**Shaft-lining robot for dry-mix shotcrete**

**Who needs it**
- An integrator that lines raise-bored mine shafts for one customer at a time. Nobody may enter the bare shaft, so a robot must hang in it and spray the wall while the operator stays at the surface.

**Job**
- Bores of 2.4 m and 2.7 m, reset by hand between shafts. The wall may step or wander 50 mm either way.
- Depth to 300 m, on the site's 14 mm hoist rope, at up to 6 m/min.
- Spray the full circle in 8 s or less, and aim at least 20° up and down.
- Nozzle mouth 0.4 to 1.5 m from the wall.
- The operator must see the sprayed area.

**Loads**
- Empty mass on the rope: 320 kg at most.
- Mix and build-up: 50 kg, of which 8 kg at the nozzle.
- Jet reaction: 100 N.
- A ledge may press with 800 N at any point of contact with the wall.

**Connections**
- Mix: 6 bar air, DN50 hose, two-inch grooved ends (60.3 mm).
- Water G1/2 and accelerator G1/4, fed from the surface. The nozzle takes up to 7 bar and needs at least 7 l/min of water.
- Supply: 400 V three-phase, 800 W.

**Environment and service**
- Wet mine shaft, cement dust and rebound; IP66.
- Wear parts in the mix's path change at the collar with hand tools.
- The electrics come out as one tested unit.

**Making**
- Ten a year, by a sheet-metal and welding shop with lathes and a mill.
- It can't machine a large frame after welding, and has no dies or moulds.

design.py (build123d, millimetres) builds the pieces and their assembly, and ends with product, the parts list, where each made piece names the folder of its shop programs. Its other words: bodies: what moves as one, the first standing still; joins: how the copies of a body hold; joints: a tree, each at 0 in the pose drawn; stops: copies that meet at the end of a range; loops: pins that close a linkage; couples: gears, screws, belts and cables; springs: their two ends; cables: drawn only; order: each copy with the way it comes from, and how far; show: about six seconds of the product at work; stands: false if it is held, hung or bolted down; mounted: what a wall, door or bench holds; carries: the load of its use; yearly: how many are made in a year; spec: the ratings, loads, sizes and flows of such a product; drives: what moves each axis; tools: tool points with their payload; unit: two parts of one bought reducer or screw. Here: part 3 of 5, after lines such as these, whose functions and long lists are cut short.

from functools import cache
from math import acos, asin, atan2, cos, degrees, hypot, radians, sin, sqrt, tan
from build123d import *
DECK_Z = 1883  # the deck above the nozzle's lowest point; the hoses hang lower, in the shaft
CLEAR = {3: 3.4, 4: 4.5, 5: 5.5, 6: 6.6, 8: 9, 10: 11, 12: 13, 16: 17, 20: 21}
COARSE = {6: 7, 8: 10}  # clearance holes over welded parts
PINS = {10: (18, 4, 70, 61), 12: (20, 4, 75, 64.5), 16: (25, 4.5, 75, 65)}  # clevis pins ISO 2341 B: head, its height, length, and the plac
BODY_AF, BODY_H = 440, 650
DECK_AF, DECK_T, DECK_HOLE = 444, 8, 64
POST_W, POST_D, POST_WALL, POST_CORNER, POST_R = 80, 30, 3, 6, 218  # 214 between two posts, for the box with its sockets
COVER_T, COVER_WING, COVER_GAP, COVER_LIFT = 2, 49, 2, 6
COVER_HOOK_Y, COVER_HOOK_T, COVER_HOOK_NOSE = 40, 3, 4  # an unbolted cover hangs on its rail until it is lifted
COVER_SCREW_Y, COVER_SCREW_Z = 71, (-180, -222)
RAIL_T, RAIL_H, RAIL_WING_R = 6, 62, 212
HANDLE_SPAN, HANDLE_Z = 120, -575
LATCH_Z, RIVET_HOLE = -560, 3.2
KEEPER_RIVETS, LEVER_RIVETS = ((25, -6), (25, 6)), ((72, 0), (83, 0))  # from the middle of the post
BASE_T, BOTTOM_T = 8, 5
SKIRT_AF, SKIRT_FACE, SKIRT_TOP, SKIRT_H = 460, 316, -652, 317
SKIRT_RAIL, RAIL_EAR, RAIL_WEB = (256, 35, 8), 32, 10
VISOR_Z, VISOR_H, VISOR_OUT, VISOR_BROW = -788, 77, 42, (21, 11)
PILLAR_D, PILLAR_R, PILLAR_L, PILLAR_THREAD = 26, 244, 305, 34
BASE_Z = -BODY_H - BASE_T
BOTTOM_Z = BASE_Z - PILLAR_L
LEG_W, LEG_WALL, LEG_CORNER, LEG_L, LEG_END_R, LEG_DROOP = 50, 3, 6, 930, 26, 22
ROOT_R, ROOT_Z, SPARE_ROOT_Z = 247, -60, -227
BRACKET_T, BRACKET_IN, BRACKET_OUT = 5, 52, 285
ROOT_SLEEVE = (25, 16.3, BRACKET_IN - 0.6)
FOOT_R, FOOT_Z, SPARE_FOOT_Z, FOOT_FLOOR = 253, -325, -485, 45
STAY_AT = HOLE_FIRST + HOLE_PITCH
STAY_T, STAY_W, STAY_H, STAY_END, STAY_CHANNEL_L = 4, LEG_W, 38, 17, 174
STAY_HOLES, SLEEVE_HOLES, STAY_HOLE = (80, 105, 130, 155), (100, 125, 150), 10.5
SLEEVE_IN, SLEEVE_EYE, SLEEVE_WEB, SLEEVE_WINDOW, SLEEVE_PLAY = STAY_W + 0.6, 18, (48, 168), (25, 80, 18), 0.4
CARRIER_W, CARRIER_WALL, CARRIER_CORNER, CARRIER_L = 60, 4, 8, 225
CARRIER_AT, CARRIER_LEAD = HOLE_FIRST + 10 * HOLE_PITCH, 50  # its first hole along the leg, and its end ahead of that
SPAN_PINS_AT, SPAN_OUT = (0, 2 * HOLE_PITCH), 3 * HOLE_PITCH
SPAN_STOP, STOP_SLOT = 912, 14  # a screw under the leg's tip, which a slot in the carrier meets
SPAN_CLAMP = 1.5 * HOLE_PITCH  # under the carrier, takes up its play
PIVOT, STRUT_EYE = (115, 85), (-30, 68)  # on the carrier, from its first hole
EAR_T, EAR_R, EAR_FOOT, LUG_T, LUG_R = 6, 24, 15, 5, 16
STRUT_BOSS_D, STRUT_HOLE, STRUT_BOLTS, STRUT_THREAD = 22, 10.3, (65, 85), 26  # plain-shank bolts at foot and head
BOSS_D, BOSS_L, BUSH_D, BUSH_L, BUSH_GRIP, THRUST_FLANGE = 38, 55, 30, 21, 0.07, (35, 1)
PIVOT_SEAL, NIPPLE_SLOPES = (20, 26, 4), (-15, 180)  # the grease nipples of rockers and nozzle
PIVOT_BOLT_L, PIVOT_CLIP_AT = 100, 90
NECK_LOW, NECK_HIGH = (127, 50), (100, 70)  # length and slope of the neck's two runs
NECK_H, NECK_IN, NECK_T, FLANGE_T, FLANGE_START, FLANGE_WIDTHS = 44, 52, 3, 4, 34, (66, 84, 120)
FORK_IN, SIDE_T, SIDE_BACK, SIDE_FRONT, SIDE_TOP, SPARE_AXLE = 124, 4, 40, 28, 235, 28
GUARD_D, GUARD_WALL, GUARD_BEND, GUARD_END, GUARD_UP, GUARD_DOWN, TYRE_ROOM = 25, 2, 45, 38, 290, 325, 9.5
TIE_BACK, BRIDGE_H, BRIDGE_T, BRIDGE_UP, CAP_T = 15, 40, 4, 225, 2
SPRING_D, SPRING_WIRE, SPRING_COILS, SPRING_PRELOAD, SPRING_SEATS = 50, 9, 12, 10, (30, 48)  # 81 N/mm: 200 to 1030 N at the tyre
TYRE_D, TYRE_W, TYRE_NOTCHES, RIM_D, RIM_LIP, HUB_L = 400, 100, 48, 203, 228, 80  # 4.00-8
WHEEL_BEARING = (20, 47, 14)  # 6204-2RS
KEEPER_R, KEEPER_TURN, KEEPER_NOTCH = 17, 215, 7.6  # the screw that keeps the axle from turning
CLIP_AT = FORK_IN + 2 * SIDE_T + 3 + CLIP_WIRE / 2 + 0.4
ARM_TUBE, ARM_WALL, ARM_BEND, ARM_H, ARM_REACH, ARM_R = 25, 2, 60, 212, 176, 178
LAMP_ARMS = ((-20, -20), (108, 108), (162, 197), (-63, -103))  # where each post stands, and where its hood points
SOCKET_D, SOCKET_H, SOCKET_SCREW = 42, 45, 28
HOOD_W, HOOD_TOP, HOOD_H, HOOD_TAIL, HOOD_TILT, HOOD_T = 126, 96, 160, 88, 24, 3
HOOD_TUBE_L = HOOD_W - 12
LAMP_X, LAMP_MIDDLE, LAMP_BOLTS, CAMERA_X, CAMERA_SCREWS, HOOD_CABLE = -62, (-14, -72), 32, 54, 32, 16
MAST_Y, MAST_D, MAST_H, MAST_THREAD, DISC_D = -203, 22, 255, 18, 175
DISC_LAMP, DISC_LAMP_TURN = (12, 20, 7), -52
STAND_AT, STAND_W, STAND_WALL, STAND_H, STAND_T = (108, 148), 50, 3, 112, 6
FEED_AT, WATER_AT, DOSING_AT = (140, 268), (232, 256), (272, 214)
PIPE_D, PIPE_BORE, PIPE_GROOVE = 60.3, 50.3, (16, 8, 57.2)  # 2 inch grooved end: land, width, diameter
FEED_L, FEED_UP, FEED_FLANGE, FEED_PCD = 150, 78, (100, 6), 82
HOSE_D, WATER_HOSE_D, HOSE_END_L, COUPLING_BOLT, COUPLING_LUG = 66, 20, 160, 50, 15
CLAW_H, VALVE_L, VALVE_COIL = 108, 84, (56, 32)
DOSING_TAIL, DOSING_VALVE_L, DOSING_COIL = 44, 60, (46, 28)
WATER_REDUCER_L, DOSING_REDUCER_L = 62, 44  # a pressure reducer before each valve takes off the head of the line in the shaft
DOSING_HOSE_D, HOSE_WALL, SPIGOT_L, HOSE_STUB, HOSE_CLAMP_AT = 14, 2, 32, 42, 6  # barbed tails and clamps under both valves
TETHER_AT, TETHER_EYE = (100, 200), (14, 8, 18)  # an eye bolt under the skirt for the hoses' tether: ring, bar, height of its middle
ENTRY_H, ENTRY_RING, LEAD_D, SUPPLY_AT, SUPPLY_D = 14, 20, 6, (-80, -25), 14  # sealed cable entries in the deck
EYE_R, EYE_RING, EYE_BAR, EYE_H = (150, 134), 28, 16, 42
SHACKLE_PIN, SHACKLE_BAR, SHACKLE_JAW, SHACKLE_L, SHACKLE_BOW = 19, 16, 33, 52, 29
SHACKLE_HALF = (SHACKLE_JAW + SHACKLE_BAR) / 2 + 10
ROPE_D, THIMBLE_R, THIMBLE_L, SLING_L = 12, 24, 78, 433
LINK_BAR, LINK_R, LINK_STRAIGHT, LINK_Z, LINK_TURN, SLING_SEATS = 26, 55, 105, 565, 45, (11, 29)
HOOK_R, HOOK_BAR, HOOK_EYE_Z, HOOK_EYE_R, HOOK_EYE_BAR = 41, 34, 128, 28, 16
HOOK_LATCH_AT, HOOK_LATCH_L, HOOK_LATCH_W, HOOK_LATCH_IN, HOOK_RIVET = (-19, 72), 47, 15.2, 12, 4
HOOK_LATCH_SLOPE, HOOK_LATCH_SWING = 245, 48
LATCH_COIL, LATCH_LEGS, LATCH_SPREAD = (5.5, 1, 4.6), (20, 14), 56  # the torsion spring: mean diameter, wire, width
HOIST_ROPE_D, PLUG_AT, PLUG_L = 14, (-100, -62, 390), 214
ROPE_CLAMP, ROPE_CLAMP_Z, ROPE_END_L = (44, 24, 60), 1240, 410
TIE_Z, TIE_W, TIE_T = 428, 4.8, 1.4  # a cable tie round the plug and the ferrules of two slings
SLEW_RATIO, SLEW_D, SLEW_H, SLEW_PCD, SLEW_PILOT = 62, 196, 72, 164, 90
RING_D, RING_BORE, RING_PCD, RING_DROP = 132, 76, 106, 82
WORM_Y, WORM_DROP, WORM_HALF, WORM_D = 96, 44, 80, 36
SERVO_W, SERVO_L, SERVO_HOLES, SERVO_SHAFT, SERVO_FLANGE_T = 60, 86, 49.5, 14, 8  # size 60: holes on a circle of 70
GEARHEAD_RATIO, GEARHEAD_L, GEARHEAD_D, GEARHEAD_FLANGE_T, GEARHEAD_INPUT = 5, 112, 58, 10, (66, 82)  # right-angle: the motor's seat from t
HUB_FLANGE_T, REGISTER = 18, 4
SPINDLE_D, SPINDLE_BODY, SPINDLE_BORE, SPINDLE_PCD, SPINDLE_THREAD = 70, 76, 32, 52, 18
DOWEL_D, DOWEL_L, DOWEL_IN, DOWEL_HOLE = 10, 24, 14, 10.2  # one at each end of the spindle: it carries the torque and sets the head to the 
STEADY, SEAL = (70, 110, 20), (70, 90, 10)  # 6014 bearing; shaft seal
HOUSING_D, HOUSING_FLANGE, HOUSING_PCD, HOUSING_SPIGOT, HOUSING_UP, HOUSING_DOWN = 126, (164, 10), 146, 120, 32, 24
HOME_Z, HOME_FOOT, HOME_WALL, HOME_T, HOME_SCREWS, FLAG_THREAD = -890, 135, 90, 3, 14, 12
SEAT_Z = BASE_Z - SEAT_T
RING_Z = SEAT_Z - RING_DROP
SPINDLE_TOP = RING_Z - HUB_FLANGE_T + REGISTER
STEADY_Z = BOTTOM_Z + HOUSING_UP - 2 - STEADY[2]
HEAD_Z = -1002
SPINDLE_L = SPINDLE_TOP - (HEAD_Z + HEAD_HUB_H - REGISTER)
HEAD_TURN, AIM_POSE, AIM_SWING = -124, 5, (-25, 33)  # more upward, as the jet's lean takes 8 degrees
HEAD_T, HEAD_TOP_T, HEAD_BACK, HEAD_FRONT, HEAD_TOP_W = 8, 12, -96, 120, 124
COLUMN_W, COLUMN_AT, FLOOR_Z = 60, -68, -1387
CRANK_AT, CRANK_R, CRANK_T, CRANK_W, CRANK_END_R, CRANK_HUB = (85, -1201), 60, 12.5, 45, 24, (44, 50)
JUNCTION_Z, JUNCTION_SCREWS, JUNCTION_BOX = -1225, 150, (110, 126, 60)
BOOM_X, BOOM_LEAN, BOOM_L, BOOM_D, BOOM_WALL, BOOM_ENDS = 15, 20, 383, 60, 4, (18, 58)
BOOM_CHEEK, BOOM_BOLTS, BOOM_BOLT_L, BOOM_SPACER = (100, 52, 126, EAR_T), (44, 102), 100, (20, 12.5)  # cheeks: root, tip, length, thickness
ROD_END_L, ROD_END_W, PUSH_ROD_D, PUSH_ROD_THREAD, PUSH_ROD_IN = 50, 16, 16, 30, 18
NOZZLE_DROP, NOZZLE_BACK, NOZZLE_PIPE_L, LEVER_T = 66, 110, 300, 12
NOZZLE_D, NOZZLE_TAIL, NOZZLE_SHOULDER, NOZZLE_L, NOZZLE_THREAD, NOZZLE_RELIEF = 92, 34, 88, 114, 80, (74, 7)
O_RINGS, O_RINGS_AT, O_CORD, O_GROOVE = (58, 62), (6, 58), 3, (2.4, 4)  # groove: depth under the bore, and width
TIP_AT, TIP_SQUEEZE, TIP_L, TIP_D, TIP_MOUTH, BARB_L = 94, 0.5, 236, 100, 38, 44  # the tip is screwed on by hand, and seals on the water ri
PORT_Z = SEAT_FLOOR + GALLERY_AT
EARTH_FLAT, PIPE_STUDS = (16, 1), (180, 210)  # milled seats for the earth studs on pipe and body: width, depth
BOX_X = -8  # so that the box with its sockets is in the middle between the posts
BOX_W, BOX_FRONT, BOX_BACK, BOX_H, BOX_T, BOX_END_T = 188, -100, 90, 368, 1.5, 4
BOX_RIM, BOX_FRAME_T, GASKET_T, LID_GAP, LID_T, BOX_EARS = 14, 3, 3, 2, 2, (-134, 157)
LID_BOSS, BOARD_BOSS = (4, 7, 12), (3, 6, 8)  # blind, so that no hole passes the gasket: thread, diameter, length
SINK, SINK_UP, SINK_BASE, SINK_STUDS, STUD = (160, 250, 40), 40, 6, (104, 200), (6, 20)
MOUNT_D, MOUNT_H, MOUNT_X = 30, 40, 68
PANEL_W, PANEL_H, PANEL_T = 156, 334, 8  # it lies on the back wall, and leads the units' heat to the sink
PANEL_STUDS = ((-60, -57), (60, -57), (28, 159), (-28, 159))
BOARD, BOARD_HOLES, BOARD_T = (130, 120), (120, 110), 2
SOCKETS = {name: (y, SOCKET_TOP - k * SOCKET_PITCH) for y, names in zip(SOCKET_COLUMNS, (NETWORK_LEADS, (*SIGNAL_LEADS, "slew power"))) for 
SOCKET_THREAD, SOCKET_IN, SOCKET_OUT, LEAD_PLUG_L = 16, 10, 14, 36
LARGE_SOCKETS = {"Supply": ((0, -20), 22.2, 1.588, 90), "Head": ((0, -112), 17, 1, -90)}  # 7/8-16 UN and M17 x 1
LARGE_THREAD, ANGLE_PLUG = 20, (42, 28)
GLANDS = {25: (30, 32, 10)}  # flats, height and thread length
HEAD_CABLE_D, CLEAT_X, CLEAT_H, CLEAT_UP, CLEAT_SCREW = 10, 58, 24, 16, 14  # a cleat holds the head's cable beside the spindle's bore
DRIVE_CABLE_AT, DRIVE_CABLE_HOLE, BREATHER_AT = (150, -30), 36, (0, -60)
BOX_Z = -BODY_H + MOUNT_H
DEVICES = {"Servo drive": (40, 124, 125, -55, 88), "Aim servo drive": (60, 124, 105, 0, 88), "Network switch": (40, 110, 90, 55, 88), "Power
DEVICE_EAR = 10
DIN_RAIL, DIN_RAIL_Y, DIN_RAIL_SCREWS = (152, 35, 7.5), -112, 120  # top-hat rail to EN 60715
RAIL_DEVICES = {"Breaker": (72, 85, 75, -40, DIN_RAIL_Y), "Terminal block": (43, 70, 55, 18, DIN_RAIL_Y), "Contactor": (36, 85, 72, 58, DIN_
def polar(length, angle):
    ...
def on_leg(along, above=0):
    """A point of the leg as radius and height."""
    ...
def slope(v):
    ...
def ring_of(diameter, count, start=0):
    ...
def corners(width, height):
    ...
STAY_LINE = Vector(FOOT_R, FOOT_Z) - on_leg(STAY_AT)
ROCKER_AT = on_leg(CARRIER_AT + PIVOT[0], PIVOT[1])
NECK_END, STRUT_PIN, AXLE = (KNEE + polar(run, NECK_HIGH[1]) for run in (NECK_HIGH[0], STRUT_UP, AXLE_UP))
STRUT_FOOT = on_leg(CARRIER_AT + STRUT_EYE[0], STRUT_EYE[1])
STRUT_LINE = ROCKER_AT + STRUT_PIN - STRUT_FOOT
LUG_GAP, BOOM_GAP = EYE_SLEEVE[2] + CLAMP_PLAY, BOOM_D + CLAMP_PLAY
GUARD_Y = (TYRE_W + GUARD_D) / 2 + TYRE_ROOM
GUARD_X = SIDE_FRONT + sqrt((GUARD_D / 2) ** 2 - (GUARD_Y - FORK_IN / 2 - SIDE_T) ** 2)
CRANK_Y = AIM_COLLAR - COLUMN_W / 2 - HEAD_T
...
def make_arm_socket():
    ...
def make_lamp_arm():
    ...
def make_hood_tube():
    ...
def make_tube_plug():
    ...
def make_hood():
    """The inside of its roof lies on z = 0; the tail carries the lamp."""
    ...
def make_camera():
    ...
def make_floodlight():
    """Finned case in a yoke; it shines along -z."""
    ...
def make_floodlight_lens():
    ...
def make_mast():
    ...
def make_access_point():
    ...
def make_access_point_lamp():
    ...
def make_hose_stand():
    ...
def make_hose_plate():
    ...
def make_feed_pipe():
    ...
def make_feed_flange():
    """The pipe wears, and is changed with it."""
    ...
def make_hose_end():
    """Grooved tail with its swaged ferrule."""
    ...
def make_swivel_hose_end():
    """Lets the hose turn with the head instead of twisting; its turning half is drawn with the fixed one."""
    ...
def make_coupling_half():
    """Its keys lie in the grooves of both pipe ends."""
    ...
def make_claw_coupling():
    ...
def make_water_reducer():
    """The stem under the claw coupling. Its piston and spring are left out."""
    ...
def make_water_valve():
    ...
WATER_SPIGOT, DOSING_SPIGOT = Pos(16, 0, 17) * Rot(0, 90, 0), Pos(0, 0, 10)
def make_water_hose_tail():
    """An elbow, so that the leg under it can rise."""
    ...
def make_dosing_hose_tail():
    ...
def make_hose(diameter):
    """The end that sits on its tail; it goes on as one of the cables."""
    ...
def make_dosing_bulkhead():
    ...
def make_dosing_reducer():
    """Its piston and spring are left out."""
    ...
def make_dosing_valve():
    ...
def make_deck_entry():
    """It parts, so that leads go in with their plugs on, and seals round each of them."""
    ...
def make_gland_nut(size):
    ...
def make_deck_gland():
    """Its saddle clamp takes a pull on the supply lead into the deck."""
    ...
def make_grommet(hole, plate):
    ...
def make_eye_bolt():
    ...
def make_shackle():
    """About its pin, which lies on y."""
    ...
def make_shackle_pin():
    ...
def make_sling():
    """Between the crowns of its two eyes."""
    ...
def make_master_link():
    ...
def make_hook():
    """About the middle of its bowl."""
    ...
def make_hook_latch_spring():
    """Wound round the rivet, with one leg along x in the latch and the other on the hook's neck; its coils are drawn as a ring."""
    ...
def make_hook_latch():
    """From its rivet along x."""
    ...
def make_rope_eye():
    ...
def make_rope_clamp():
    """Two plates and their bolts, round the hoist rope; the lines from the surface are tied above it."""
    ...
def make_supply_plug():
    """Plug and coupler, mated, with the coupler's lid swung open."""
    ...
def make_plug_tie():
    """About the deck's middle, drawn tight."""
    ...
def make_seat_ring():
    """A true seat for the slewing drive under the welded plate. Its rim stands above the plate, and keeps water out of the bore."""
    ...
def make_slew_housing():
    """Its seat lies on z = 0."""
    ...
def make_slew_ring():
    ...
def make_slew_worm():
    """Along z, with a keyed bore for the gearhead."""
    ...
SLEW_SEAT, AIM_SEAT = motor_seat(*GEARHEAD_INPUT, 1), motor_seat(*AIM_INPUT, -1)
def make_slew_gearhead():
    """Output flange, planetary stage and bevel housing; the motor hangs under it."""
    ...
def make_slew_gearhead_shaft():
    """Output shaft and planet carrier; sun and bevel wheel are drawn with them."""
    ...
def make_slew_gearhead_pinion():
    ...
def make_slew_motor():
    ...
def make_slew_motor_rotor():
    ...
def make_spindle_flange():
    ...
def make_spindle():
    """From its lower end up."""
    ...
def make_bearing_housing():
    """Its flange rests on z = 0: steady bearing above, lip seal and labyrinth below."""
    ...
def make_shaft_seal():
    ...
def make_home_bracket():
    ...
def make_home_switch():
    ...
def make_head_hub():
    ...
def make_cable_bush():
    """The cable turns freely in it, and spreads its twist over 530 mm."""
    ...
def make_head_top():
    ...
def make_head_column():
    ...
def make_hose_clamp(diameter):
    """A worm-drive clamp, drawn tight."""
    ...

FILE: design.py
# ---------------------------------------------------------------- electrical box
@cache
def make_box_wall():
    """The back and the plain side."""
    with BuildPart() as wall:
        extrude(strip([(BOX_W / 2 - BOX_T, BOX_BACK), (-BOX_W / 2, BOX_BACK), (-BOX_W / 2, BOX_FRONT)], BOX_T, BOX_T), BOX_H / 2, both=True)
    return wall.part


@cache
def make_box_side():
    with BuildPart() as side:
        block(BOX_FRONT, BOX_BACK, -BOX_H / 2, BOX_H / 2, 0, BOX_END_T)
        holes(SOCKET_THREAD, SOCKETS.values())
        holes(LARGE_THREAD, [spot for spot, *_ in LARGE_SOCKETS.values()])
    return side.part


@cache
def make_box_floor():
    with BuildPart() as floor:
        extrude(outline(*((x * BOX_W / 2, y, 6) for x, y in ((-1, BOX_EARS[0]), (1, BOX_EARS[0]), (1, BOX_EARS[1]), (-1, BOX_EARS[1])))), BOX_END_T)
        holes(CLEAR[6], MOUNTS)
        holes(16, [BREATHER_AT])
    return floor.part


@cache
def make_box_roof():
    with BuildPart() as roof:
        extrude(outline(*((x * BOX_W / 2, y, 3) for x, y in ((-1, BOX_FRONT - 12), (1, BOX_FRONT - 12), (1, BOX_BACK), (-1, BOX_BACK)))), BOX_T)
    return roof.part


def box_rim(thickness, hole, height=BOX_H - 1, opening=True):
    with BuildSketch() as rim:
        Rectangle(BOX_W, height)
        if opening:
            RectangleRounded(BOX_W - 2 * BOX_RIM, BOX_H - 2 * BOX_RIM, 3, mode=Mode.SUBTRACT)
    extrude(rim.sketch, thickness)
    holes(hole, LID_SCREWS)


@cache
def make_box_frame():
    with BuildPart() as frame:
        box_rim(BOX_FRAME_T, LID_BOSS[1] + 0.2, BOX_H)
    return frame.part


@cache
def make_box_gasket():
    with BuildPart() as gasket:
        box_rim(GASKET_T, LID_BOSS[1] + 0.2)
    return gasket.part


@cache
def make_box_lid():
    with BuildPart() as lid:
        box_rim(LID_T, CLEAR[4] + 0.3, opening=False)
    return lid.part


@cache
def make_box_panel():
    with BuildPart() as panel:
        extrude(outline(*((p.X, p.Y, 4) for p in corners(PANEL_W, PANEL_H))), PANEL_T)
        holes(COARSE[6], [*PANEL_STUDS, EARTH_ON_PANEL])
        holes(4, [*DEVICE_SCREWS, *DIN_SCREWS])
    return panel.part


@cache
def make_weld_boss(size, diameter, length):
    """Its open end lies on z = 0."""
    with BuildPart() as boss:
        Cylinder(diameter / 2, length, align=DOWN)
        holes(size, [(0, 0)], depth=length - 2)
    return boss.part


@cache
def make_weld_stud():
    with BuildPart() as stud:
        Cylinder(STUD[0] / 2, STUD[1], align=UP)
    return stud.part


@cache
def make_heat_sink():
    width, height, depth = SINK
    with BuildPart() as sink:
        Box(width, height, SINK_BASE, align=UP)
        with Locations(*((x, 0) for x in range(-78, 79, 13) if abs(x) != SINK_STUDS[0] / 2)):
            Box(2, height, depth, align=UP)
        holes(COARSE[6], corners(*SINK_STUDS))
    return sink.part


@cache
def make_control_board():
    with BuildPart() as board:
        Box(*BOARD, BOARD_T, align=UP)
        holes(3.2, corners(*BOARD_HOLES))
    return board.part


@cache
def make_device(name):
    """A panel-mounted unit with two ears and a raised front."""
    width, height, depth, *_ = DEVICES[name]
    with BuildPart() as device:
        Box(width, height, depth - 8, align=UP)
        Box(width - 12, height - 6, depth, align=UP)
        Box(16, height + 2 * DEVICE_EAR, 2, align=UP)
        holes(CLEAR[4], [(0, way * (height + DEVICE_EAR) / 2) for way in (-1, 1)])
    return device.part


@cache
def make_din_rail():
    length, width, height = DIN_RAIL
    with BuildPart() as rail:
        half = [(13.5, 0), (13.5, height - 1), (width / 2, height - 1), (width / 2, height), (12.5, height), (12.5, 1)]
        extrude(Plane.YZ * outline(*half, *((-y, z) for y, z in half[::-1])), length / 2, both=True)
        holes(CLEAR[4], [(p.X, 0) for p in DIN_SCREWS])
    return rail.part

@cache
def make_rail_device(name):
    """A modular unit, clipped over both edges of the rail."""
    (width, height, depth, *_), (_, rail, top) = RAIL_DEVICES[name], DIN_RAIL
    with BuildPart() as device:
        block(-width / 2, width / 2, -height / 2, height / 2, top - 4, depth - 18)
        Box(width, 45, depth, align=UP)
        block(-width, width, 2 - rail / 2, rail / 2 - 2, 0, top, Mode.SUBTRACT)
        block(-width, width, -rail / 2, rail / 2, top - 1, top, Mode.SUBTRACT)
        block(-width, width, -height, height, 0, top - 4, Mode.SUBTRACT)
    return device.part


@cache
def make_rubber_mount():
    with BuildPart() as mount:
        turned((0, -9), (3, -9), (3, 0), (MOUNT_D / 2, 0), (MOUNT_D / 2, MOUNT_H), (3, MOUNT_H), (3, MOUNT_H - 10), (0, MOUNT_H - 10))
    return mount.part


@cache
def make_gland(size, cable_d):
    """Drawn closed on its cable."""
    (flats, height, thread_l), r = GLANDS[size], size / 2
    with BuildPart() as gland:
        turned((0, -thread_l), (r, -thread_l), (r, 7), (flats / 2, 7), (flats / 2, height - 6), (r - 1, height), (0, height))
        hexagon(flats, 0, 4)
        hexagon(flats + 0.2, 8, height - 8)
        holes(cable_d, [(0, 0)])
    return gland.part


@cache
def make_lead_socket():
    with BuildPart() as socket:
        turned((0, -SOCKET_IN), (SOCKET_THREAD / 2, -SOCKET_IN), (SOCKET_THREAD / 2, 0), (7.5, 0), (7.5, SOCKET_OUT), (6, SOCKET_OUT), (6, SOCKET_OUT - 9), (0, SOCKET_OUT - 9))
        hexagon(19, 0, 4)
    return socket.part


@cache
def make_lead_plug():
    """Its nut rests on z = 0."""
    with BuildPart() as plug:
        turned((0, -7), (6, -7), (6, 0), (7.5, 0), (7.5, 11), (6, 11), (6.5, 13), (6.5, 26), (4.5, LEAD_PLUG_L), (0, LEAD_PLUG_L))
    return plug.part


@cache
def make_large_socket(size):
    r = size / 2
    with BuildPart() as socket:
        turned((0, -SOCKET_IN), (LARGE_THREAD / 2, -SOCKET_IN), (LARGE_THREAD / 2, 0), (r, 0), (r, SOCKET_OUT), (r - 2, SOCKET_OUT), (r - 2, SOCKET_OUT - 9), (0, SOCKET_OUT - 9))
        hexagon(24, 0, 4)
    return socket.part


@cache
def make_angle_plug(size):
    """Its nut goes over the socket, below z = 0; the cable leaves along x."""
    r, (leg, height) = size / 2, ANGLE_PLUG
    with BuildPart() as plug:
        turned((0, 0), (r, 0), (r, -8), (r + 2.5, -8), (r + 2.5, 10), (r + 1, 10), (r + 1, height + r + 1), (0, height + r + 1))
        rod(size - 1, (0, 0, height), (leg, 0, height))
    return plug.part


@cache
def make_cable_cleat():
    """Its two halves are drawn shut on the cable."""
    with BuildPart() as cleat:
        block(-8, 8, -10, CLEAT_SCREW + 8, 0, CLEAT_H)
        holes(HEAD_CABLE_D, [(0, CLEAT_UP)], Plane.YZ)
        holes(CLEAR[6], [(0, CLEAT_SCREW)])
    return cleat.part


@cache
def make_breather():
    with BuildPart() as breather:
        turned((0, -8), (8, -8), (8, 0), (10, 0), (10, 10), (0, 12))
    return breather.part


@cache
def make_earth_lug():
    with BuildPart() as lug:
        Cylinder(5.5, 1, align=UP)
        block(0, 16, -2.5, 2.5, 0, 1)
        rod(5, (10, 0, 2.5), (20, 0, 2.5))
        holes(6.4, [(0, 0)])
    return lug.part


# ---------------------------------------------------------------- cover hardware and standard parts
@cache
def make_handle():
    half = HANDLE_SPAN / 2
    with BuildPart() as handle:
        with BuildSketch(SIDEWAYS):
            with BuildLine():
                ThreePointArc((8 - half, 0), (0, 20), (half - 8, 0))
                ThreePointArc((8 - half, 6), (0, 25), (half - 8, 6))
                for way in (-1, 1):
                    Polyline((way * (half - 8), 0), (way * (half + 12), 0), (way * (half + 12), 6), (way * (half - 8), 6))
            make_face()
        extrude(amount=9, both=True)
        holes(CLEAR[5], [(-half, 0), (half, 0)])
    return handle.part


@cache
def make_latch_keeper():
    """On the post; z = 0 is the cover's face."""
    x, step = KEEPER_RIVETS[0][0], POST_R - BODY_AF / 2
    with BuildPart() as keeper:
        block(x - 6, x + 9, -10, 10, step, step + 2)
        block(x + 5, x + 9, -3, 3, step, 10)
        block(x + 3, x + 5, -3, 3, 8, 10)
        holes(RIVET_HOLE, KEEPER_RIVETS)
    return keeper.part


@cache
def make_latch():
    """On the cover, closed, with its loop over the keeper."""
    hook, x = KEEPER_RIVETS[0][0] + 5, LEVER_RIVETS[0][0]
    with BuildPart() as latch:
        block(hook - 3, x - 6, -8, 8, 5, 8)
        block(hook, x - 20, -5, 5, 5, 8, Mode.SUBTRACT)
        block(x - 22, x + 16, -11, 11, 0, 2)
        block(x - 20, x - 5, -10, 10, 2, 14)
        for way in (-1, 1):
            block(x - 6, x + 16, way * 6, way * 10, 2, 11)
        holes(RIVET_HOLE, LEVER_RIVETS)
    return latch.part


HEX = {5: (8, 3.5, 4.7, 6.2), 6: (10, 4, 5.2, 7), 8: (13, 5.3, 6.8, 9.2), 10: (16, 6.4, 8.4, 11.4), 12: (18, 7.5, 10.8, 14.4), 16: (24, 10, 14.8, 19.6), 20: (30, 12.5, 18, 24)}  # flats, head, nut, lock nut
CAP = {4: 7, 5: 8.5, 6: 10, 8: 13, 10: 16, 16: 24}
PAN = {3: (5.6, 2.4), 5: (9.5, 2.75)}
LOCK_WASHER, TOOTHED_WASHER, END_WASHER = (10.7, 16.6, 2), (6.4, 11, 0.7), (11, 34, 3)
WASHER = {6: (6.4, 12, 1.6), 8: (8.4, 16, 1.6), 10: (10.5, 20, 2), 12: (13, 24, 2.5), 16: (17, 30, 3), 20: (21, 37, 3)}


def shank(size, length):
    turned((0, 0), (size / 2, 0), (size / 2, 0.5 - length), (size / 2 - 0.5, -length), (0, -length))


@cache
def make_hex_bolt(size, length):
    with BuildPart() as bolt:
        shank(size, length)
        hexagon(HEX[size][0], 0, HEX[size][1])
    return bolt.part


@cache
def make_cap_screw(size, length):
    with BuildPart() as screw:
        shank(size, length)
        Cylinder(CAP[size] / 2, size, align=UP)
        hexagon(0.8 * size, 0.45 * size, size, Mode.SUBTRACT)
    return screw.part


@cache
def make_pan_screw(size, length):
    head, height = PAN[size]
    with BuildPart() as screw:
        shank(size, length)
        turned((0, 0), (head / 2, 0), (head / 2, 0.35 * height), (head / 4, height), (0, height))
    return screw.part


@cache
def make_rivet(size, grip):
    r, head, height = size / 2, 0.87 * size, 0.6 * size
    with BuildPart() as rivet:
        turned((0, height), (r, 0.7 * height), (head, 0), (r, 0), (r, -grip), (head, -grip), (r, -grip - 0.7 * height), (0, -grip - height))
    return rivet.part


@cache
def make_nut(size, height=None):
    """A nylon-insert nut, or a plain one of that height."""
    flats, _, plain, locking = HEX[size]
    with BuildPart() as nut:
        hexagon(flats, 0, height or plain)
        if not height:
            Cylinder(0.45 * flats, locking, align=UP)
        holes(size, [(0, 0)])
    return nut.part


@cache
def make_ring(bore, outer, height):
    """Washers."""
    with BuildPart() as ring:
        extrude(tube_section(outer, (outer - bore) / 2), height)
    return ring.part


@cache
def make_dowel():
    with BuildPart() as dowel:
        turned((0, 0), (DOWEL_D / 2 - 0.5, 0), (DOWEL_D / 2, 2), (DOWEL_D / 2, DOWEL_L - 2), (DOWEL_D / 2 - 0.5, DOWEL_L), (0, DOWEL_L))
    return dowel.part


@cache
def make_o_ring(bore):
    with BuildPart() as ring:
        Torus((bore + O_CORD) / 2, O_CORD / 2)
    return ring.part


# ---------------------------------------------------------------- places
def upright(y=0):
    """Stands a plate or a screw up in the xz plane, its z toward -y."""
    return Pos(0, y, 0) * Rot(90, 0, 0)


def facing(y=0):
    return Pos(0, y, 0) * Rot(-90, 0, 0)


def both_sides(inner, thickness):
    return [upright(-inner), upright(inner + thickness)]


def at(point, angle=0):
    """A point of the xz plane, with x at that slope."""
    x, z = tuple(point)[:2]
    return Pos(x, 0, z) * Rot(0, -angle, 0)


def both_ends(half):
    """On both faces of what lies about y = 0, with z outward."""
    return [upright(-half), facing(half)]


def outward(x, y=0, z=0, way=1):
    return Plane((x, y, z), (0, way, 0), (1, 0, 0)).location


def sling_places(k):
    """The shackle and the sling from eye bolt k to its seat in the master link."""
    bar, eye = polar(1, LINK_TURN), EYES[k] + Vector(0, 0, EYE_H)
    seat = polar(LINK_R, SLING_SEATS[k % 2])
    top = Vector(0, 0, LINK_Z - seat.X) + bar * (seat.Y if eye.dot(bar) > 0 else -seat.Y)
    up = (top - eye - bar * (top - eye).dot(bar)).normalized()
    crown = eye + up * EYE_RING
    pull = (top - crown).normalized()
    shackle = TOP * Plane(crown - pull * ((EYE_BAR + SHACKLE_PIN) / 2 + 0.05), bar.cross(up), pull).location
    return shackle, shackle * Pos(0, 0, SHACKLE_L + SHACKLE_BOW - (SHACKLE_BAR + ROPE_D) / 2 - 0.05)


FLIP, TURN_X = Rot(180, 0, 0), Rot(0, 90, 0)
TOP = Pos(0, 0, DECK_Z)
SIDES = [TOP * Rot(0, 0, 90 * k) for k in range(4)]
CORNERS = [side * Rot(0, 0, 45) for side in SIDES]
LEGS = [c * at(on_leg(0), -LEG_DROOP) for c in CORNERS]
STAYS = [c * at(on_leg(STAY_AT), slope(STAY_LINE)) for c in CORNERS]
FEET = [c * at((FOOT_R, FOOT_Z), slope(STAY_LINE) + 180) for c in CORNERS]
STAY_SEATS = [c * at((FOOT_R, FOOT_Z)) for c in CORNERS]
CARRIERS = [leg * Pos(CARRIER_AT, 0, 0) for leg in LEGS]
ROCKERS = [c * at(ROCKER_AT) for c in CORNERS]
STRUTS = [c * at(STRUT_FOOT, slope(STRUT_LINE) - 90) for c in CORNERS]
AXLES = [r * at(AXLE) for r in ROCKERS]
GUARDS = [a * Pos(GUARD_X, 0, 0) for a in AXLES]
LATCHES = [side * Rot(0, 0, 45 * way) * outward(BODY_AF / 2, 0, LATCH_Z, -way) for side in SIDES for way in (-1, 1)]
HANDLES = [side * outward(BODY_AF / 2, 0, HANDLE_Z) for side in SIDES]
ARMS = [TOP * Pos(polar(ARM_R, stands)) * Rot(0, 0, points) for stands, points in LAMP_ARMS]
HOODS = [arm * at((ARM_REACH, ARM_H), HOOD_TILT) * Pos(0, 0, -ARM_TUBE / 2 - HOOD_T) for arm in ARMS]
SHACKLES, SLINGS = zip(*map(sling_places, range(4)))
HOOK = TOP * Pos(0, 0, LINK_Z + LINK_STRAIGHT + LINK_R - LINK_BAR / 2 + HOOK_R - HOOK_BAR / 2 - 0.05) * Rot(0, 0, LINK_TURN - 90)
HOOK_LATCH = HOOK * at(HOOK_LATCH_AT, HOOK_LATCH_SLOPE)
ROPE = HOOK * Pos(0, 0, HOOK_EYE_Z + HOOK_EYE_R - HOOK_EYE_BAR / 2 - 7.05) * Rot(0, 0, 90)
HOSE_PLATE = TOP * Pos(0, 0, STAND_H + STAND_T)
FEED = HOSE_PLATE * Pos(*FEED_AT, FEED_UP - FEED_L)
FEED_BOLTS = [HOSE_PLATE * Pos(*FEED_AT) * Pos(p) for p in ring_of(FEED_PCD, 4)]
WATER, DOSING = HOSE_PLATE * Pos(*WATER_AT), HOSE_PLATE * Pos(*DOSING_AT)
CLAW, DOSING_VALVE = WATER * Pos(0, 0, WATER_REDUCER_L), DOSING * Pos(0, 0, -STAND_T - DOSING_REDUCER_L)
WATER_OUT, DOSING_OUT = WATER * Pos(0, 0, -STAND_T - VALVE_L) * FLIP * Rot(0, 0, -90), DOSING_VALVE * Pos(0, 0, -DOSING_VALVE_L) * FLIP
WATER_HOSE, DOSING_HOSE = WATER_OUT * WATER_SPIGOT * Rot(0, 0, 180), DOSING_OUT * DOSING_SPIGOT * Rot(0, 0, 45)
SLEW, BOTTOM = TOP * Pos(0, 0, SEAT_Z), TOP * Pos(0, 0, BOTTOM_Z)
TETHER = BOTTOM * Pos(*TETHER_AT, -BOTTOM_T) * Rot(0, 0, 66) * FLIP
WORM = SLEW * Pos(0, WORM_Y, -WORM_DROP) * TURN_X
GEARHEAD = WORM * Pos(0, 0, WORM_HALF)
SERVO = GEARHEAD * SLEW_SEAT
HEAD = TOP * Rot(0, 0, HEAD_TURN)
SPINDLE_FLANGE = HEAD * Pos(0, 0, RING_Z - HUB_FLANGE_T)
HOME = TOP * Pos(0, 0, HOME_Z) * upright(-SPINDLE_BODY / 2 - 10)
MOTOR_PLATE = HEAD * at(CRANK_AT) * upright(-COLUMN_W / 2)
AIM_GEAR = MOTOR_PLATE * Pos(0, 0, HEAD_T)
AIM_MOTOR = AIM_GEAR * AIM_SEAT
CRANK = HEAD * at(CRANK_AT, AIM_POSE)
JUNCTION = HEAD * Pos(COLUMN_AT, 0, JUNCTION_Z) * facing(COLUMN_W / 2)
BOOM = HEAD * at((BOOM_X, FLOOR_Z - HEAD_T), BOOM_LEAN - 180)
NOZZLE = HEAD * at(NOZZLE_AT, AIM_POSE)
CRANK_END = CRANK * facing(CRANK_Y + CRANK_HUB[1])
ROD_PINS = [place * Pos(CRANK_R, 0, 0) for place in (CRANK, NOZZLE)]
LEVER = NOZZLE * upright(-ROD_END_W / 2 - WASHER[12][2])
ROD_ENDS = [pin * Rot(0, AIM_POSE + turn - slope(PUSH_LINE), 0) for pin, turn in zip(ROD_PINS, (90, -90))]
PIPE = NOZZLE * Pos(-NOZZLE_BACK, 0, -NOZZLE_DROP) * TURN_X
NOZZLE_BODY = PIPE * Pos(0, 0, NOZZLE_PIPE_L) * Rot(0, 0, 135)
ELBOWS = [NOZZLE_BODY * Plane(way * (NOZZLE_D / 2) + Vector(0, 0, PORT_Z), (0, 0, -1), way).location for way in (Vector(0, -1), Vector(1, 0))]
TIP = NOZZLE_BODY * Pos(0, 0, TIP_AT)
COUPLINGS = [FEED * Pos(0, 0, FEED_L) * Rot(0, 0, 135), FEED * Rot(0, 0, 90) * FLIP, PIPE * Rot(0, 0, 90) * FLIP, PIPE * Pos(0, 0, NOZZLE_PIPE_L) * Rot(0, 0, 90)]
BOX = TOP * Pos(BOX_X, 0, BOX_Z)
BOX_MIDDLE = BOX * Pos(0, 0, BOX_END_T + BOX_H / 2)
BOX_SIDE = BOX_MIDDLE * outward(BOX_W / 2 - BOX_T)
SOCKET_SEATS = {name: BOX_SIDE * Pos(*spot, BOX_END_T) for name, spot in SOCKETS.items()}
LARGE_SEATS = {name: BOX_SIDE * Pos(*spot, BOX_END_T) * Rot(0, 0, turn) for name, (spot, *_, turn) in LARGE_SOCKETS.items()}
CLEAT = TOP * Pos(CLEAT_X, 0, -BODY_H)
PANEL = BOX_MIDDLE * upright(BOX_BACK - BOX_T - PANEL_T)
HEAT_SINK = BOX_MIDDLE * Pos(0, 0, SINK_UP) * facing(BOX_BACK)
LID_Y = BOX_FRONT - BOX_FRAME_T - LID_GAP - LID_T
CONTROL = BOX_MIDDLE * facing(LID_Y + LID_T + BOARD_BOSS[2]) * Rot(0, 0, 180)
# Each earth stud takes one lead, on a toothed washer; on coated steel a pad round it is masked and stays bare.
# All steel in the stream is bonded: nozzle pipe, nozzle body and feed pipe by their studs, and the hose ends by the galvanised couplings, which key into bare grooves.
PIPE_EARTHS = [PIPE * Pos(0, 0, z) * upright(EARTH_FLAT[1] - PIPE_D / 2) * Rot(0, 0, 180) for z in PIPE_STUDS]
EARTHS = [PANEL * Pos(*EARTH_ON_PANEL) * Rot(0, 0, -90), BOX * Pos(EARTH_ON_BOX) * Pos(0, 0, BOX_END_T) * Rot(0, 0, -90), TOP * Pos(EARTH_ON_BASE) * Pos(0, 0, -BODY_H) * Rot(0, 0, 180),
          MOTOR_PLATE * Pos(EARTH_ON_HEAD) * Rot(0, 0, 90) * FLIP, PIPE_EARTHS[0],
          BOX * Pos(STRAP_ON_BOX) * Pos(0, 0, BOX_END_T) * Rot(0, 0, -90), BOX_MIDDLE * upright(LID_Y) * Pos(STRAP_ON_LID) * Rot(0, 0, -90),
          PIPE_EARTHS[1], NOZZLE_BODY * Pos(0, 0, PORT_Z) * facing(NOZZLE_D / 2 - EARTH_FLAT[1]),
          HOSE_PLATE * Pos(STRAP_ON_FLANGE) * Pos(0, 0, FEED_FLANGE[1]) * Rot(0, 0, -90), HOSE_PLATE * Pos(STRAP_ON_PLATE) * Rot(0, 0, 90)]
EARTH_LUGS = [place * Pos(0, 0, TOOTHED_WASHER[2]) for place in EARTHS]
PIVOTS = [*ROCKERS, NOZZLE]
BOSSES = [p * at((0, 0), NIPPLE_SLOPES[p is NOZZLE]) for p in PIVOTS]
LUG_OUT, NECK_OUT, EAR_OUT, BRACKET_HALF = LUG_GAP / 2 + LUG_T, NECK_IN / 2 + NECK_T, CARRIER_W / 2 + EAR_T, BRACKET_IN / 2 + BRACKET_T
SLEEVE_OUT, CHEEK_OUT = SLEEVE_IN / 2 + STAY_T, BOOM_GAP / 2 + BOOM_CHEEK[3]
STRUT_HEADS = [s * Pos(0, 0, STRUT_LINE.length) for s in STRUTS]
STRUT_EYES = [(eye, out) for foot, head in zip(STRUTS, STRUT_HEADS) for eye, out in ((foot, LUG_OUT), (head, NECK_OUT))]
ROOT_PINS = [leg * upright(-BRACKET_HALF) for leg in LEGS]
FOOT_PINS = [s * upright(-BRACKET_HALF) * Rot(0, 0, -135) for s in STAY_SEATS]
STAY_PINS = [s * Pos(SLEEVE_HOLES[-1], 0, 0) * facing(SLEEVE_OUT) for s in STAYS]
SPAN_PINS = [c * Pos(x, 0, 0) * upright(-CARRIER_W / 2) * Rot(0, 0, -90) for c in CARRIERS for x in SPAN_PINS_AT]
PIVOT_BOLTS = [p * upright(-EAR_OUT) * Rot(0, 0, 60) for p in PIVOTS]
clip_at = lambda pin, size: pin * Pos(0, 0, -PINS[size][3])
BEARING_SEATS = [a * upright(y) for a in AXLES for y in (WHEEL_BEARING[2] - HUB_L / 2, HUB_L / 2)]
GUARD_ENDS = (GUARD_UP, -GUARD_DOWN)
device_at = lambda name: PANEL * Pos(*DEVICES[name][3:]) * make_device(name)
on_rail = lambda name: PANEL * Pos(*RAIL_DEVICES[name][3:]) * make_rail_device(name)
sockets_for = lambda *names: [SOCKET_SEATS[name] * make_lead_socket() for name in names]
large_socket = lambda name: LARGE_SEATS[name] * make_large_socket(LARGE_SOCKETS[name][1])
angle_plug = lambda name: LARGE_SEATS[name] * Pos(0, 0, SOCKET_OUT) * make_angle_plug(LARGE_SOCKETS[name][1])
plugs_for = lambda *names: [SOCKET_SEATS[name] * Pos(0, 0, SOCKET_OUT) * make_lead_plug() for name in names]

if __name__ == "__main__":
    assembly = Compound(children=[
        TOP * Pos(0, 0, BASE_Z) * make_base_plate(),  # Base plate-1
        TOP * Pos(0, 0, -DECK_T) * make_deck(),  # Deck-1
        *[c * Pos(POST_R - POST_D / 2, 0, -BODY_H) * make_post() for c in CORNERS],  # Post
        *[c * Pos(ROOT_R, 0, z) * make_leg_bracket() for c in CORNERS for z in (ROOT_Z, SPARE_ROOT_Z)],  # Leg bracket
        *[c * Pos(FOOT_R, 0, z) * make_stay_bracket() for c in CORNERS for z in (FOOT_Z, SPARE_FOOT_Z)],  # Stay bracket
        *[s * Pos(0, 0, sum(COVER_SCREW_Z) / 2) * make_cover_rail() for s in SIDES],  # Cover rail
        *[s * outward(SKIRT_AF / 2 - COVER_T - SKIRT_RAIL[2], 0, z, way) * make_skirt_rail() for z, way in ((BASE_Z, -1), (BOTTOM_Z, 1)) for s in SIDES],  # Skirt rail
        *[a * make_arm_socket() for a in ARMS],  # Arm socket
        TOP * Pos(*STAND_AT) * make_hose_stand(),  # Hose stand-1
        TOP * Pos(0, 0, STAND_H) * make_hose_plate(),  # Hose plate-1
        FEED * make_feed_pipe(),  # Feed pipe-1
        HOSE_PLATE * Pos(*FEED_AT) * make_feed_flange(),  # Feed flange-1
        *[p * Pos(0, 0, FEED_FLANGE[1]) * make_cap_screw(8, 25) for p in FEED_BOLTS],  # Feed screw
        *[p * Pos(0, 0, -STAND_T) * FLIP * make_nut(8) for p in FEED_BOLTS],  # Feed nut

        *[s * make_cover() for s in SIDES],  # Cover
        *[s * at((BODY_AF / 2 - COVER_T, (sum(COVER_SCREW_Z) + RAIL_H) / 2)) * side * make_cover_hook() for s in SIDES for side in both_sides(COVER_HOOK_Y, COVER_HOOK_T)],  # Cover hook
        *[s * outward(BODY_AF / 2, y, z) * make_hex_bolt(6, 12) for s in SIDES for y in (-COVER_SCREW_Y, COVER_SCREW_Y) for z in COVER_SCREW_Z],  # Cover bolt
        *[h * make_handle() for h in HANDLES],  # Handle
        *[h * Pos(way * HANDLE_SPAN / 2, 0, 6) * make_pan_screw(5, 16) for h in HANDLES for way in (-1, 1)],  # Handle screw
        *[h * Pos(way * HANDLE_SPAN / 2, 0, -COVER_T) * FLIP * make_nut(5) for h in HANDLES for way in (-1, 1)],  # Handle nut
        *[place * make_latch_keeper() for place in LATCHES],  # Latch keeper
        *[place * Pos(*p, POST_R - BODY_AF / 2 + 2) * make_rivet(3, 2 + POST_WALL) for place in LATCHES for p in KEEPER_RIVETS],  # Keeper rivet
        *[place * make_latch() for place in LATCHES],  # Latch
        *[place * Pos(*p, 2) * make_rivet(3, 2 + COVER_T) for place in LATCHES for p in LEVER_RIVETS],  # Latch rivet
        SIDES[0] * make_plain_skirt(),  # Plain skirt-1
        SIDES[2] * make_side_skirt(),  # Side skirt-1
        *[s * make_front_skirt() for s in SIDES[1::2]],  # Front skirt
        *[s * Pos(SKIRT_AF / 2, 0, VISOR_Z) * make_visor() for s in SIDES[1:]],  # Visor
        *[s * outward(SKIRT_AF / 2, y, z) * make_hex_bolt(8, 12) for s in SIDES for y, z in SKIRT_SCREWS],  # Skirt bolt
        *[c * Pos(PILLAR_R, 0, BOTTOM_Z) * make_pillar() for c in CORNERS],  # Pillar
        *[c * Pos(PILLAR_R, 0, -BODY_H) * make_ring(*WASHER[16]) for c in CORNERS],  # Pillar washer
        *[c * Pos(PILLAR_R, 0, WASHER[16][2] - BODY_H) * make_cap_screw(16, 40) for c in CORNERS],  # Pillar screw
        *[c * Pos(PILLAR_R, 0, BOTTOM_Z - BOTTOM_T) * FLIP * make_hex_bolt(16, 35) for c in CORNERS],  # Bottom bolt
        BOTTOM * Pos(0, 0, -BOTTOM_T) * make_bottom_plate(),  # Bottom plate-1
        TETHER * make_tether_eye(),  # Tether eye-1
        BOTTOM * Pos(*TETHER_AT) * make_nut(8),  # Tether nut-1

        *[leg * make_leg() for leg in LEGS],  # Leg
        *[leg * upright(ROOT_SLEEVE[2] / 2) * make_root_sleeve() for leg in LEGS],  # Root sleeve
        *[pin * make_clevis_pin(16) for pin in ROOT_PINS],  # Root pin
        *[clip_at(pin, 16) * make_r_clip(16) for pin in ROOT_PINS],  # Root clip
        *[foot * make_stay_channel() for foot in FEET],  # Stay channel
        *[s * make_stay_sleeve() for s in STAYS],  # Stay sleeve
        *[pin * make_clevis_pin(10) for pin in STAY_PINS],  # Stay pin
        *[clip_at(pin, 10) * make_r_clip(10, True) for pin in STAY_PINS],  # Stay clip
        *[s * upright(-SLEEVE_OUT) * make_hex_bolt(12, 80) for s in STAYS],  # Stay pivot bolt
        *[s * facing(SLEEVE_OUT) * make_nut(12) for s in STAYS],  # Stay pivot nut
        *[pin * make_clevis_pin(12) for pin in FOOT_PINS],  # Foot pin
        *[clip_at(pin, 12) * make_r_clip(12, True) for pin in FOOT_PINS],  # Foot clip
        *[leg * Pos(SPAN_STOP, 0, -LEG_W / 2) * FLIP * make_cap_screw(8, 16) for leg in LEGS],  # Span stop screw
        *[leg * Pos(SPAN_STOP, 0, LEG_WALL - LEG_W / 2) * make_nut(8) for leg in LEGS],  # Span stop nut

        *[c * make_carrier() for c in CARRIERS],  # Carrier
        *[c * at(PIVOT) * side * make_pivot_ear() for c in CARRIERS for side in both_sides(CARRIER_W / 2, EAR_T)],  # Pivot ear
        *[c * at(STRUT_EYE) * side * make_strut_lug() for c in CARRIERS for side in both_sides(LUG_GAP / 2, LUG_T)],  # Strut lug
        *[pin * make_clevis_pin(12) for pin in SPAN_PINS],  # Span pin
        *[clip_at(pin, 12) * make_r_clip(12, True) for pin in SPAN_PINS],  # Span clip
        *[c * Pos(SPAN_CLAMP, 0, -CARRIER_W / 2) * FLIP * make_nut(12, 10) for c in CARRIERS],  # Clamp weld nut
        *[c * Pos(SPAN_CLAMP, 0, -LEG_W / 2 - 20) * FLIP * make_hex_bolt(12, 20) for c in CARRIERS],  # Span clamp bolt
        *[p * upright(BOSS_L / 2) * make_pivot_boss() for p in BOSSES],  # Pivot boss
        *[p * outward(BOSS_D / 2 - 0.1) * make_grease_nipple() for p in BOSSES],  # Grease nipple
        *[p * end * make_pivot_bush() for p in PIVOTS for end in both_ends(BOSS_L / 2)],  # Pivot bush
        *[p * end * make_pivot_seal() for p in PIVOTS for end in both_ends(BOSS_L / 2 + 0.8 - PIVOT_SEAL[2])],  # Pivot seal
        *[p * end * make_pivot_sleeve() for p in PIVOTS for end in both_ends(0)],  # Pivot sleeve
        *[bolt * make_pivot_bolt() for bolt in PIVOT_BOLTS],  # Pivot bolt
        *[p * facing(EAR_OUT) * make_nut(12) for p in PIVOTS],  # Pivot nut
        *[bolt * Pos(0, 0, -PIVOT_CLIP_AT) * make_r_clip(12) for bolt in PIVOT_BOLTS],  # Pivot clip

        *[r * side * make_neck_cheek() for r in ROCKERS for side in both_sides(NECK_IN / 2, NECK_T)],  # Neck cheek
        *[r * at(STRUT_PIN) * end * make_strut_boss() for r in ROCKERS for end in both_ends(LUG_GAP / 2)],  # Strut boss
        *[r * make_neck_inner_flange() for r in ROCKERS],  # Neck inner flange
        *[r * make_neck_outer_flange() for r in ROCKERS],  # Neck outer flange
        *[r * at(NECK_END, NECK_HIGH[1] - 90) * make_crown() for r in ROCKERS],  # Crown
        *[a * side * make_side_plate() for a in AXLES for side in both_sides(FORK_IN / 2, SIDE_T)],  # Side plate

        *[g * Pos(0, y, 0) * make_guard() for g in GUARDS for y in (-GUARD_Y, GUARD_Y)],  # Guard
        *[g * Pos(TIE_BACK - GUARD_BEND - GUARD_END, 0, z) * Rot(0, 0, 90) * Rot(90, 0, 0) * make_guard_tie() for g in GUARDS for z in GUARD_ENDS],  # Guard tie
        *[g * Pos(-GUARD_BEND - GUARD_END - CAP_T, y, z) * TURN_X * make_guard_cap() for g in GUARDS for y in (-GUARD_Y, GUARD_Y) for z in GUARD_ENDS],  # Guard cap
        *[g * Pos(0, 0, BRIDGE_UP) * TURN_X * make_guard_bridge() for g in GUARDS],  # Guard bridge
        *[s * make_damper_eye() for s in STRUTS],  # Damper eye
        *[s * make_damper_rod() for s in STRUTS],  # Damper rod
        *[s * make_damper_tube() for s in STRUT_HEADS],  # Damper tube
        *[s * Pos(0, 0, SPRING_SEATS[0]) * make_strut_spring() for s in STRUTS],  # Strut spring
        *[eye * upright() * make_eye_bush() for eye, _ in STRUT_EYES],  # Eye bush
        *[eye * upright() * make_eye_sleeve() for eye, _ in STRUT_EYES],  # Eye sleeve
        *[s * upright(-LUG_OUT) * make_hex_bolt(10, STRUT_BOLTS[0]) for s in STRUTS],  # Strut foot bolt
        *[s * upright(-NECK_OUT) * make_ring(*WASHER[10]) for s in STRUT_HEADS],  # Strut head washer
        *[s * upright(-NECK_OUT - WASHER[10][2]) * make_hex_bolt(10, STRUT_BOLTS[1]) for s in STRUT_HEADS],  # Strut head bolt
        *[eye * facing(out) * make_ring(*WASHER[10]) for eye, out in STRUT_EYES],  # Strut nut washer
        *[eye * facing(out + WASHER[10][2]) * make_nut(10) for eye, out in STRUT_EYES],  # Strut nut
        *[a * upright() * make_tyre() for a in AXLES],  # Tyre
        *[a * upright() * make_rim() for a in AXLES],  # Rim
        *[seat * make_bearing_ring(WHEEL_BEARING, True) for seat in BEARING_SEATS],  # Wheel bearing outer ring
        *[seat * make_bearing_ring(WHEEL_BEARING, False) for seat in BEARING_SEATS],  # Wheel bearing inner ring
        *[a * upright(HUB_L / 2 - WHEEL_BEARING[2]) * make_hub_spacer() for a in AXLES],  # Hub spacer
        *[a * side * make_wheel_spacer() for a in AXLES for side in (upright(-HUB_L / 2), facing(HUB_L / 2))],  # Wheel spacer
        *[a * facing(FORK_IN / 2 + SIDE_T) * make_axle() for a in AXLES],  # Axle
        *[a * facing(FORK_IN / 2 + SIDE_T) * Pos(polar(KEEPER_R, -KEEPER_TURN)) * make_cap_screw(4, 6) for a in AXLES],  # Keeper screw
        *[a * upright(-FORK_IN / 2 - SIDE_T) * make_ring(*WASHER[20]) for a in AXLES],  # Axle washer
        *[a * upright(FORK_IN / 2 + SIDE_T - CLIP_AT) * make_r_clip(WHEEL_BEARING[0]) for a in AXLES],  # R-clip

        *[a * make_lamp_arm() for a in ARMS],  # Lamp arm
        *[a * outward(ARM_TUBE / 2 + 16, 0, SOCKET_SCREW) * make_hex_bolt(8, 16) for a in ARMS],  # Arm clamp bolt
        *[a * outward(SOCKET_D / 2, 0, SOCKET_SCREW) * make_nut(8, 4) for a in ARMS],  # Arm lock nut
        *[a * at((ARM_REACH, ARM_H)) * upright() * make_hood_tube() for a in ARMS],  # Hood tube
        *[a * at((ARM_REACH, ARM_H)) * side * make_tube_plug() for a in ARMS for side in (upright(-HOOD_TUBE_L / 2), facing(HOOD_TUBE_L / 2))],  # Tube plug
        *[h * make_hood() for h in HOODS],  # Hood
        *[h * Pos(CAMERA_X, 0, 0) * make_camera() for h in HOODS],  # Camera
        *[h * Pos(CAMERA_X, y, HOOD_T) * make_pan_screw(5, 10) for h in HOODS for y in (-CAMERA_SCREWS, CAMERA_SCREWS)],  # Camera screw
        *[h * Pos(LAMP_X, 0, 0) * make_floodlight() for h in HOODS],  # Floodlight
        *[h * Pos(LAMP_X, 0, 0) * make_floodlight_lens() for h in HOODS],  # Floodlight lens
        *[h * Pos(LAMP_X, y, HOOD_T) * make_hex_bolt(6, 12) for h in HOODS for y in (-LAMP_BOLTS, LAMP_BOLTS)],  # Lamp bolt
        TOP * Pos(0, MAST_Y, 0) * make_mast(),  # Mast-1
        TOP * Pos(0, MAST_Y, -DECK_T) * FLIP * make_cap_screw(8, 20),  # Mast screw-1
        TOP * Pos(0, MAST_Y, MAST_H) * make_access_point(),  # Access point-1
        TOP * Pos(0, MAST_Y, MAST_H) * Rot(0, 0, DISC_LAMP_TURN) * make_access_point_lamp(),  # Access point lamp-1
        TOP * make_deck_entry(),  # Deck entry-1
        TOP * Pos(0, 0, -DECK_T) * FLIP * make_gland_nut(DECK_HOLE - 1),  # Deck entry nut-1
        TOP * Pos(*SUPPLY_AT) * make_deck_gland(),  # Deck gland-1
        TOP * Pos(*DRIVE_CABLE_AT, -BODY_H) * make_grommet(DRIVE_CABLE_HOLE, BASE_T),  # Base grommet-1
        *[c * make_hose_end() for c in COUPLINGS[::2]],  # Hose end
        COUPLINGS[1] * make_swivel_hose_end(),  # Swivel hose end-1
        *[c * Rot(0, 0, turn) * make_coupling_half() for c in COUPLINGS for turn in (0, 180)],  # Coupling half
        *[c * Pos(x, 0, 0) * upright(-COUPLING_LUG) * make_cap_screw(10, 45) for c in COUPLINGS for x in (-COUPLING_BOLT, COUPLING_BOLT)],  # Coupling bolt
        *[c * Pos(x, 0, 0) * facing(COUPLING_LUG) * make_nut(10) for c in COUPLINGS for x in (-COUPLING_BOLT, COUPLING_BOLT)],  # Coupling nut
        CLAW * make_claw_coupling(),  # Claw coupling-1
        WATER * make_water_reducer(),  # Water reducer-1
        WATER * Pos(0, 0, -STAND_T) * make_water_valve(),  # Water valve-1
        DOSING * make_dosing_bulkhead(),  # Dosing bulkhead-1
        DOSING * Pos(0, 0, -STAND_T) * make_dosing_reducer(),  # Dosing reducer-1
        DOSING_VALVE * make_dosing_valve(),  # Dosing valve-1
        WATER_OUT * make_water_hose_tail(),  # Water hose tail-1
        WATER_HOSE * make_hose(WATER_HOSE_D),  # Water hose-1
        WATER_HOSE * Pos(0, 0, HOSE_CLAMP_AT) * Rot(0, 0, 90) * make_hose_clamp(WATER_HOSE_D),  # Water hose clamp-1
        DOSING_OUT * make_dosing_hose_tail(),  # Dosing hose tail-1
        DOSING_HOSE * make_hose(DOSING_HOSE_D),  # Dosing hose-1
        DOSING_HOSE * Pos(0, 0, HOSE_CLAMP_AT) * make_hose_clamp(DOSING_HOSE_D),  # Dosing hose clamp-1

        *[TOP * Pos(eye) * Rot(0, 0, LINK_TURN + 90) * make_eye_bolt() for eye in EYES],  # Eye bolt
        *[TOP * Pos(eye) * Pos(0, 0, -DECK_T) * FLIP * make_nut(20) for eye in EYES],  # Eye nut
        *[s * make_shackle() for s in SHACKLES],  # Shackle
        *[s * upright(-SHACKLE_HALF) * make_shackle_pin() for s in SHACKLES],  # Shackle pin
        *[s * make_sling() for s in SLINGS],  # Sling
        TOP * Pos(0, 0, LINK_Z) * Rot(0, 0, LINK_TURN) * make_master_link(),  # Master link-1
        HOOK * make_hook(),  # Hook-1
        HOOK_LATCH * make_hook_latch(),  # Hook latch-1
        HOOK_LATCH * facing(-LATCH_COIL[2] / 2) * make_hook_latch_spring(),  # Hook latch spring-1
        HOOK_LATCH * upright(-8) * make_rivet(HOOK_RIVET, 16),  # Hook latch rivet-1
        ROPE * make_rope_eye(),  # Rope eye-1
        TOP * Pos(0, 0, ROPE_CLAMP_Z) * make_rope_clamp(),  # Rope clamp-1
        TOP * Pos(*PLUG_AT) * make_supply_plug(),  # Supply plug-1
        TOP * Pos(0, 0, TIE_Z) * make_plug_tie(),  # Plug tie-1

        SLEW * make_seat_ring(),  # Seat ring-1
        SLEW * make_slew_housing(),  # Slew housing-1
        SLEW * Rot(0, 0, HEAD_TURN) * make_slew_ring(),  # Slew ring-1
        WORM * make_slew_worm(),  # Slew worm-1
        *[TOP * Pos(p) * Pos(0, 0, -BODY_H) * make_ring(*LOCK_WASHER) for p in ring_of(SLEW_PCD, 8, 22.5)],  # Slew lock washer
        *[TOP * Pos(p) * Pos(0, 0, LOCK_WASHER[2] - BODY_H) * make_hex_bolt(10, 50) for p in ring_of(SLEW_PCD, 8, 22.5)],  # Slew bolt
        GEARHEAD * make_slew_gearhead(),  # Slew gearhead-1
        GEARHEAD * make_slew_gearhead_shaft(),  # Slew gearhead shaft-1
        SERVO * make_slew_gearhead_pinion(),  # Slew gearhead pinion-1
        *[GEARHEAD * Pos(p) * Pos(0, 0, GEARHEAD_FLANGE_T) * make_cap_screw(5, 20) for p in corners(SERVO_HOLES, SERVO_HOLES)],  # Slew gearhead screw
        SERVO * make_slew_motor(),  # Slew motor-1
        SERVO * make_slew_motor_rotor(),  # Slew motor rotor-1
        *[SERVO * Pos(p) * Pos(0, 0, SERVO_FLANGE_T) * make_cap_screw(5, 20) for p in corners(SERVO_HOLES, SERVO_HOLES)],  # Slew motor screw
        SPINDLE_FLANGE * make_spindle_flange(),  # Spindle flange-1
        *[SPINDLE_FLANGE * Pos(p) * FLIP * make_cap_screw(10, 35) for p in ring_of(RING_PCD, 6)],  # Ring screw
        HEAD * Pos(0, 0, SPINDLE_TOP - SPINDLE_L) * make_spindle(),  # Spindle-1
        *[HEAD * Pos(DOWEL_AT) * Pos(0, 0, z) * make_dowel() for z in (SPINDLE_TOP - DOWEL_IN, SPINDLE_TOP - SPINDLE_L + DOWEL_IN - DOWEL_L)],  # Spindle dowel
        *[SPINDLE_FLANGE * Pos(p) * Pos(0, 0, HUB_FLANGE_T + REGISTER) * make_cap_screw(8, 30) for p in ring_of(SPINDLE_PCD, 6, 30)],  # Spindle screw
        HEAD * Pos(0, 0, HOME_Z) * upright(0.03 - SPINDLE_BODY / 2) * make_cap_screw(8, 10),  # Home flag screw-1
        BOTTOM * make_bearing_housing(),  # Bearing housing-1
        *[BOTTOM * Pos(p) * Pos(0, 0, -BOTTOM_T) * FLIP * make_hex_bolt(8, 16) for p in ring_of(HOUSING_PCD, 4, 45)],  # Housing screw
        TOP * Pos(0, 0, STEADY_Z) * make_bearing_ring(STEADY, True),  # Steady bearing outer ring-1
        TOP * Pos(0, 0, STEADY_Z) * make_bearing_ring(STEADY, False),  # Steady bearing inner ring-1
        BOTTOM * Pos(0, 0, -8) * make_shaft_seal(),  # Shaft seal-1
        BOTTOM * make_home_bracket(),  # Home bracket-1
        *[BOTTOM * Pos(x, 12 - HOME_FOOT, HOME_T) * make_cap_screw(5, 8) for x in (-HOME_SCREWS, HOME_SCREWS)],  # Home bracket bolt
        HOME * make_home_switch(),  # Home switch-1
        *[TOP * Pos(0, 0, HOME_Z) * side * make_nut(12, 6) for side in (facing(-HOME_WALL), upright(-HOME_WALL - HOME_T))],  # Home switch nut

        HEAD * Pos(0, 0, HEAD_Z) * make_head_hub(),  # Head hub-1
        *[HEAD * Pos(p) * Pos(0, 0, HEAD_Z - HEAD_TOP_T) * FLIP * make_cap_screw(8, 50) for p in ring_of(SPINDLE_PCD, 6, 30)],  # Head screw
        HEAD * Pos(0, 0, HEAD_Z - HEAD_TOP_T) * make_cable_bush(),  # Cable bush-1
        HEAD * Pos(0, 0, HEAD_Z - HEAD_TOP_T) * make_head_top(),  # Head top-1
        HEAD * Pos(COLUMN_AT, 0, FLOOR_Z) * make_head_column(),  # Head column-1
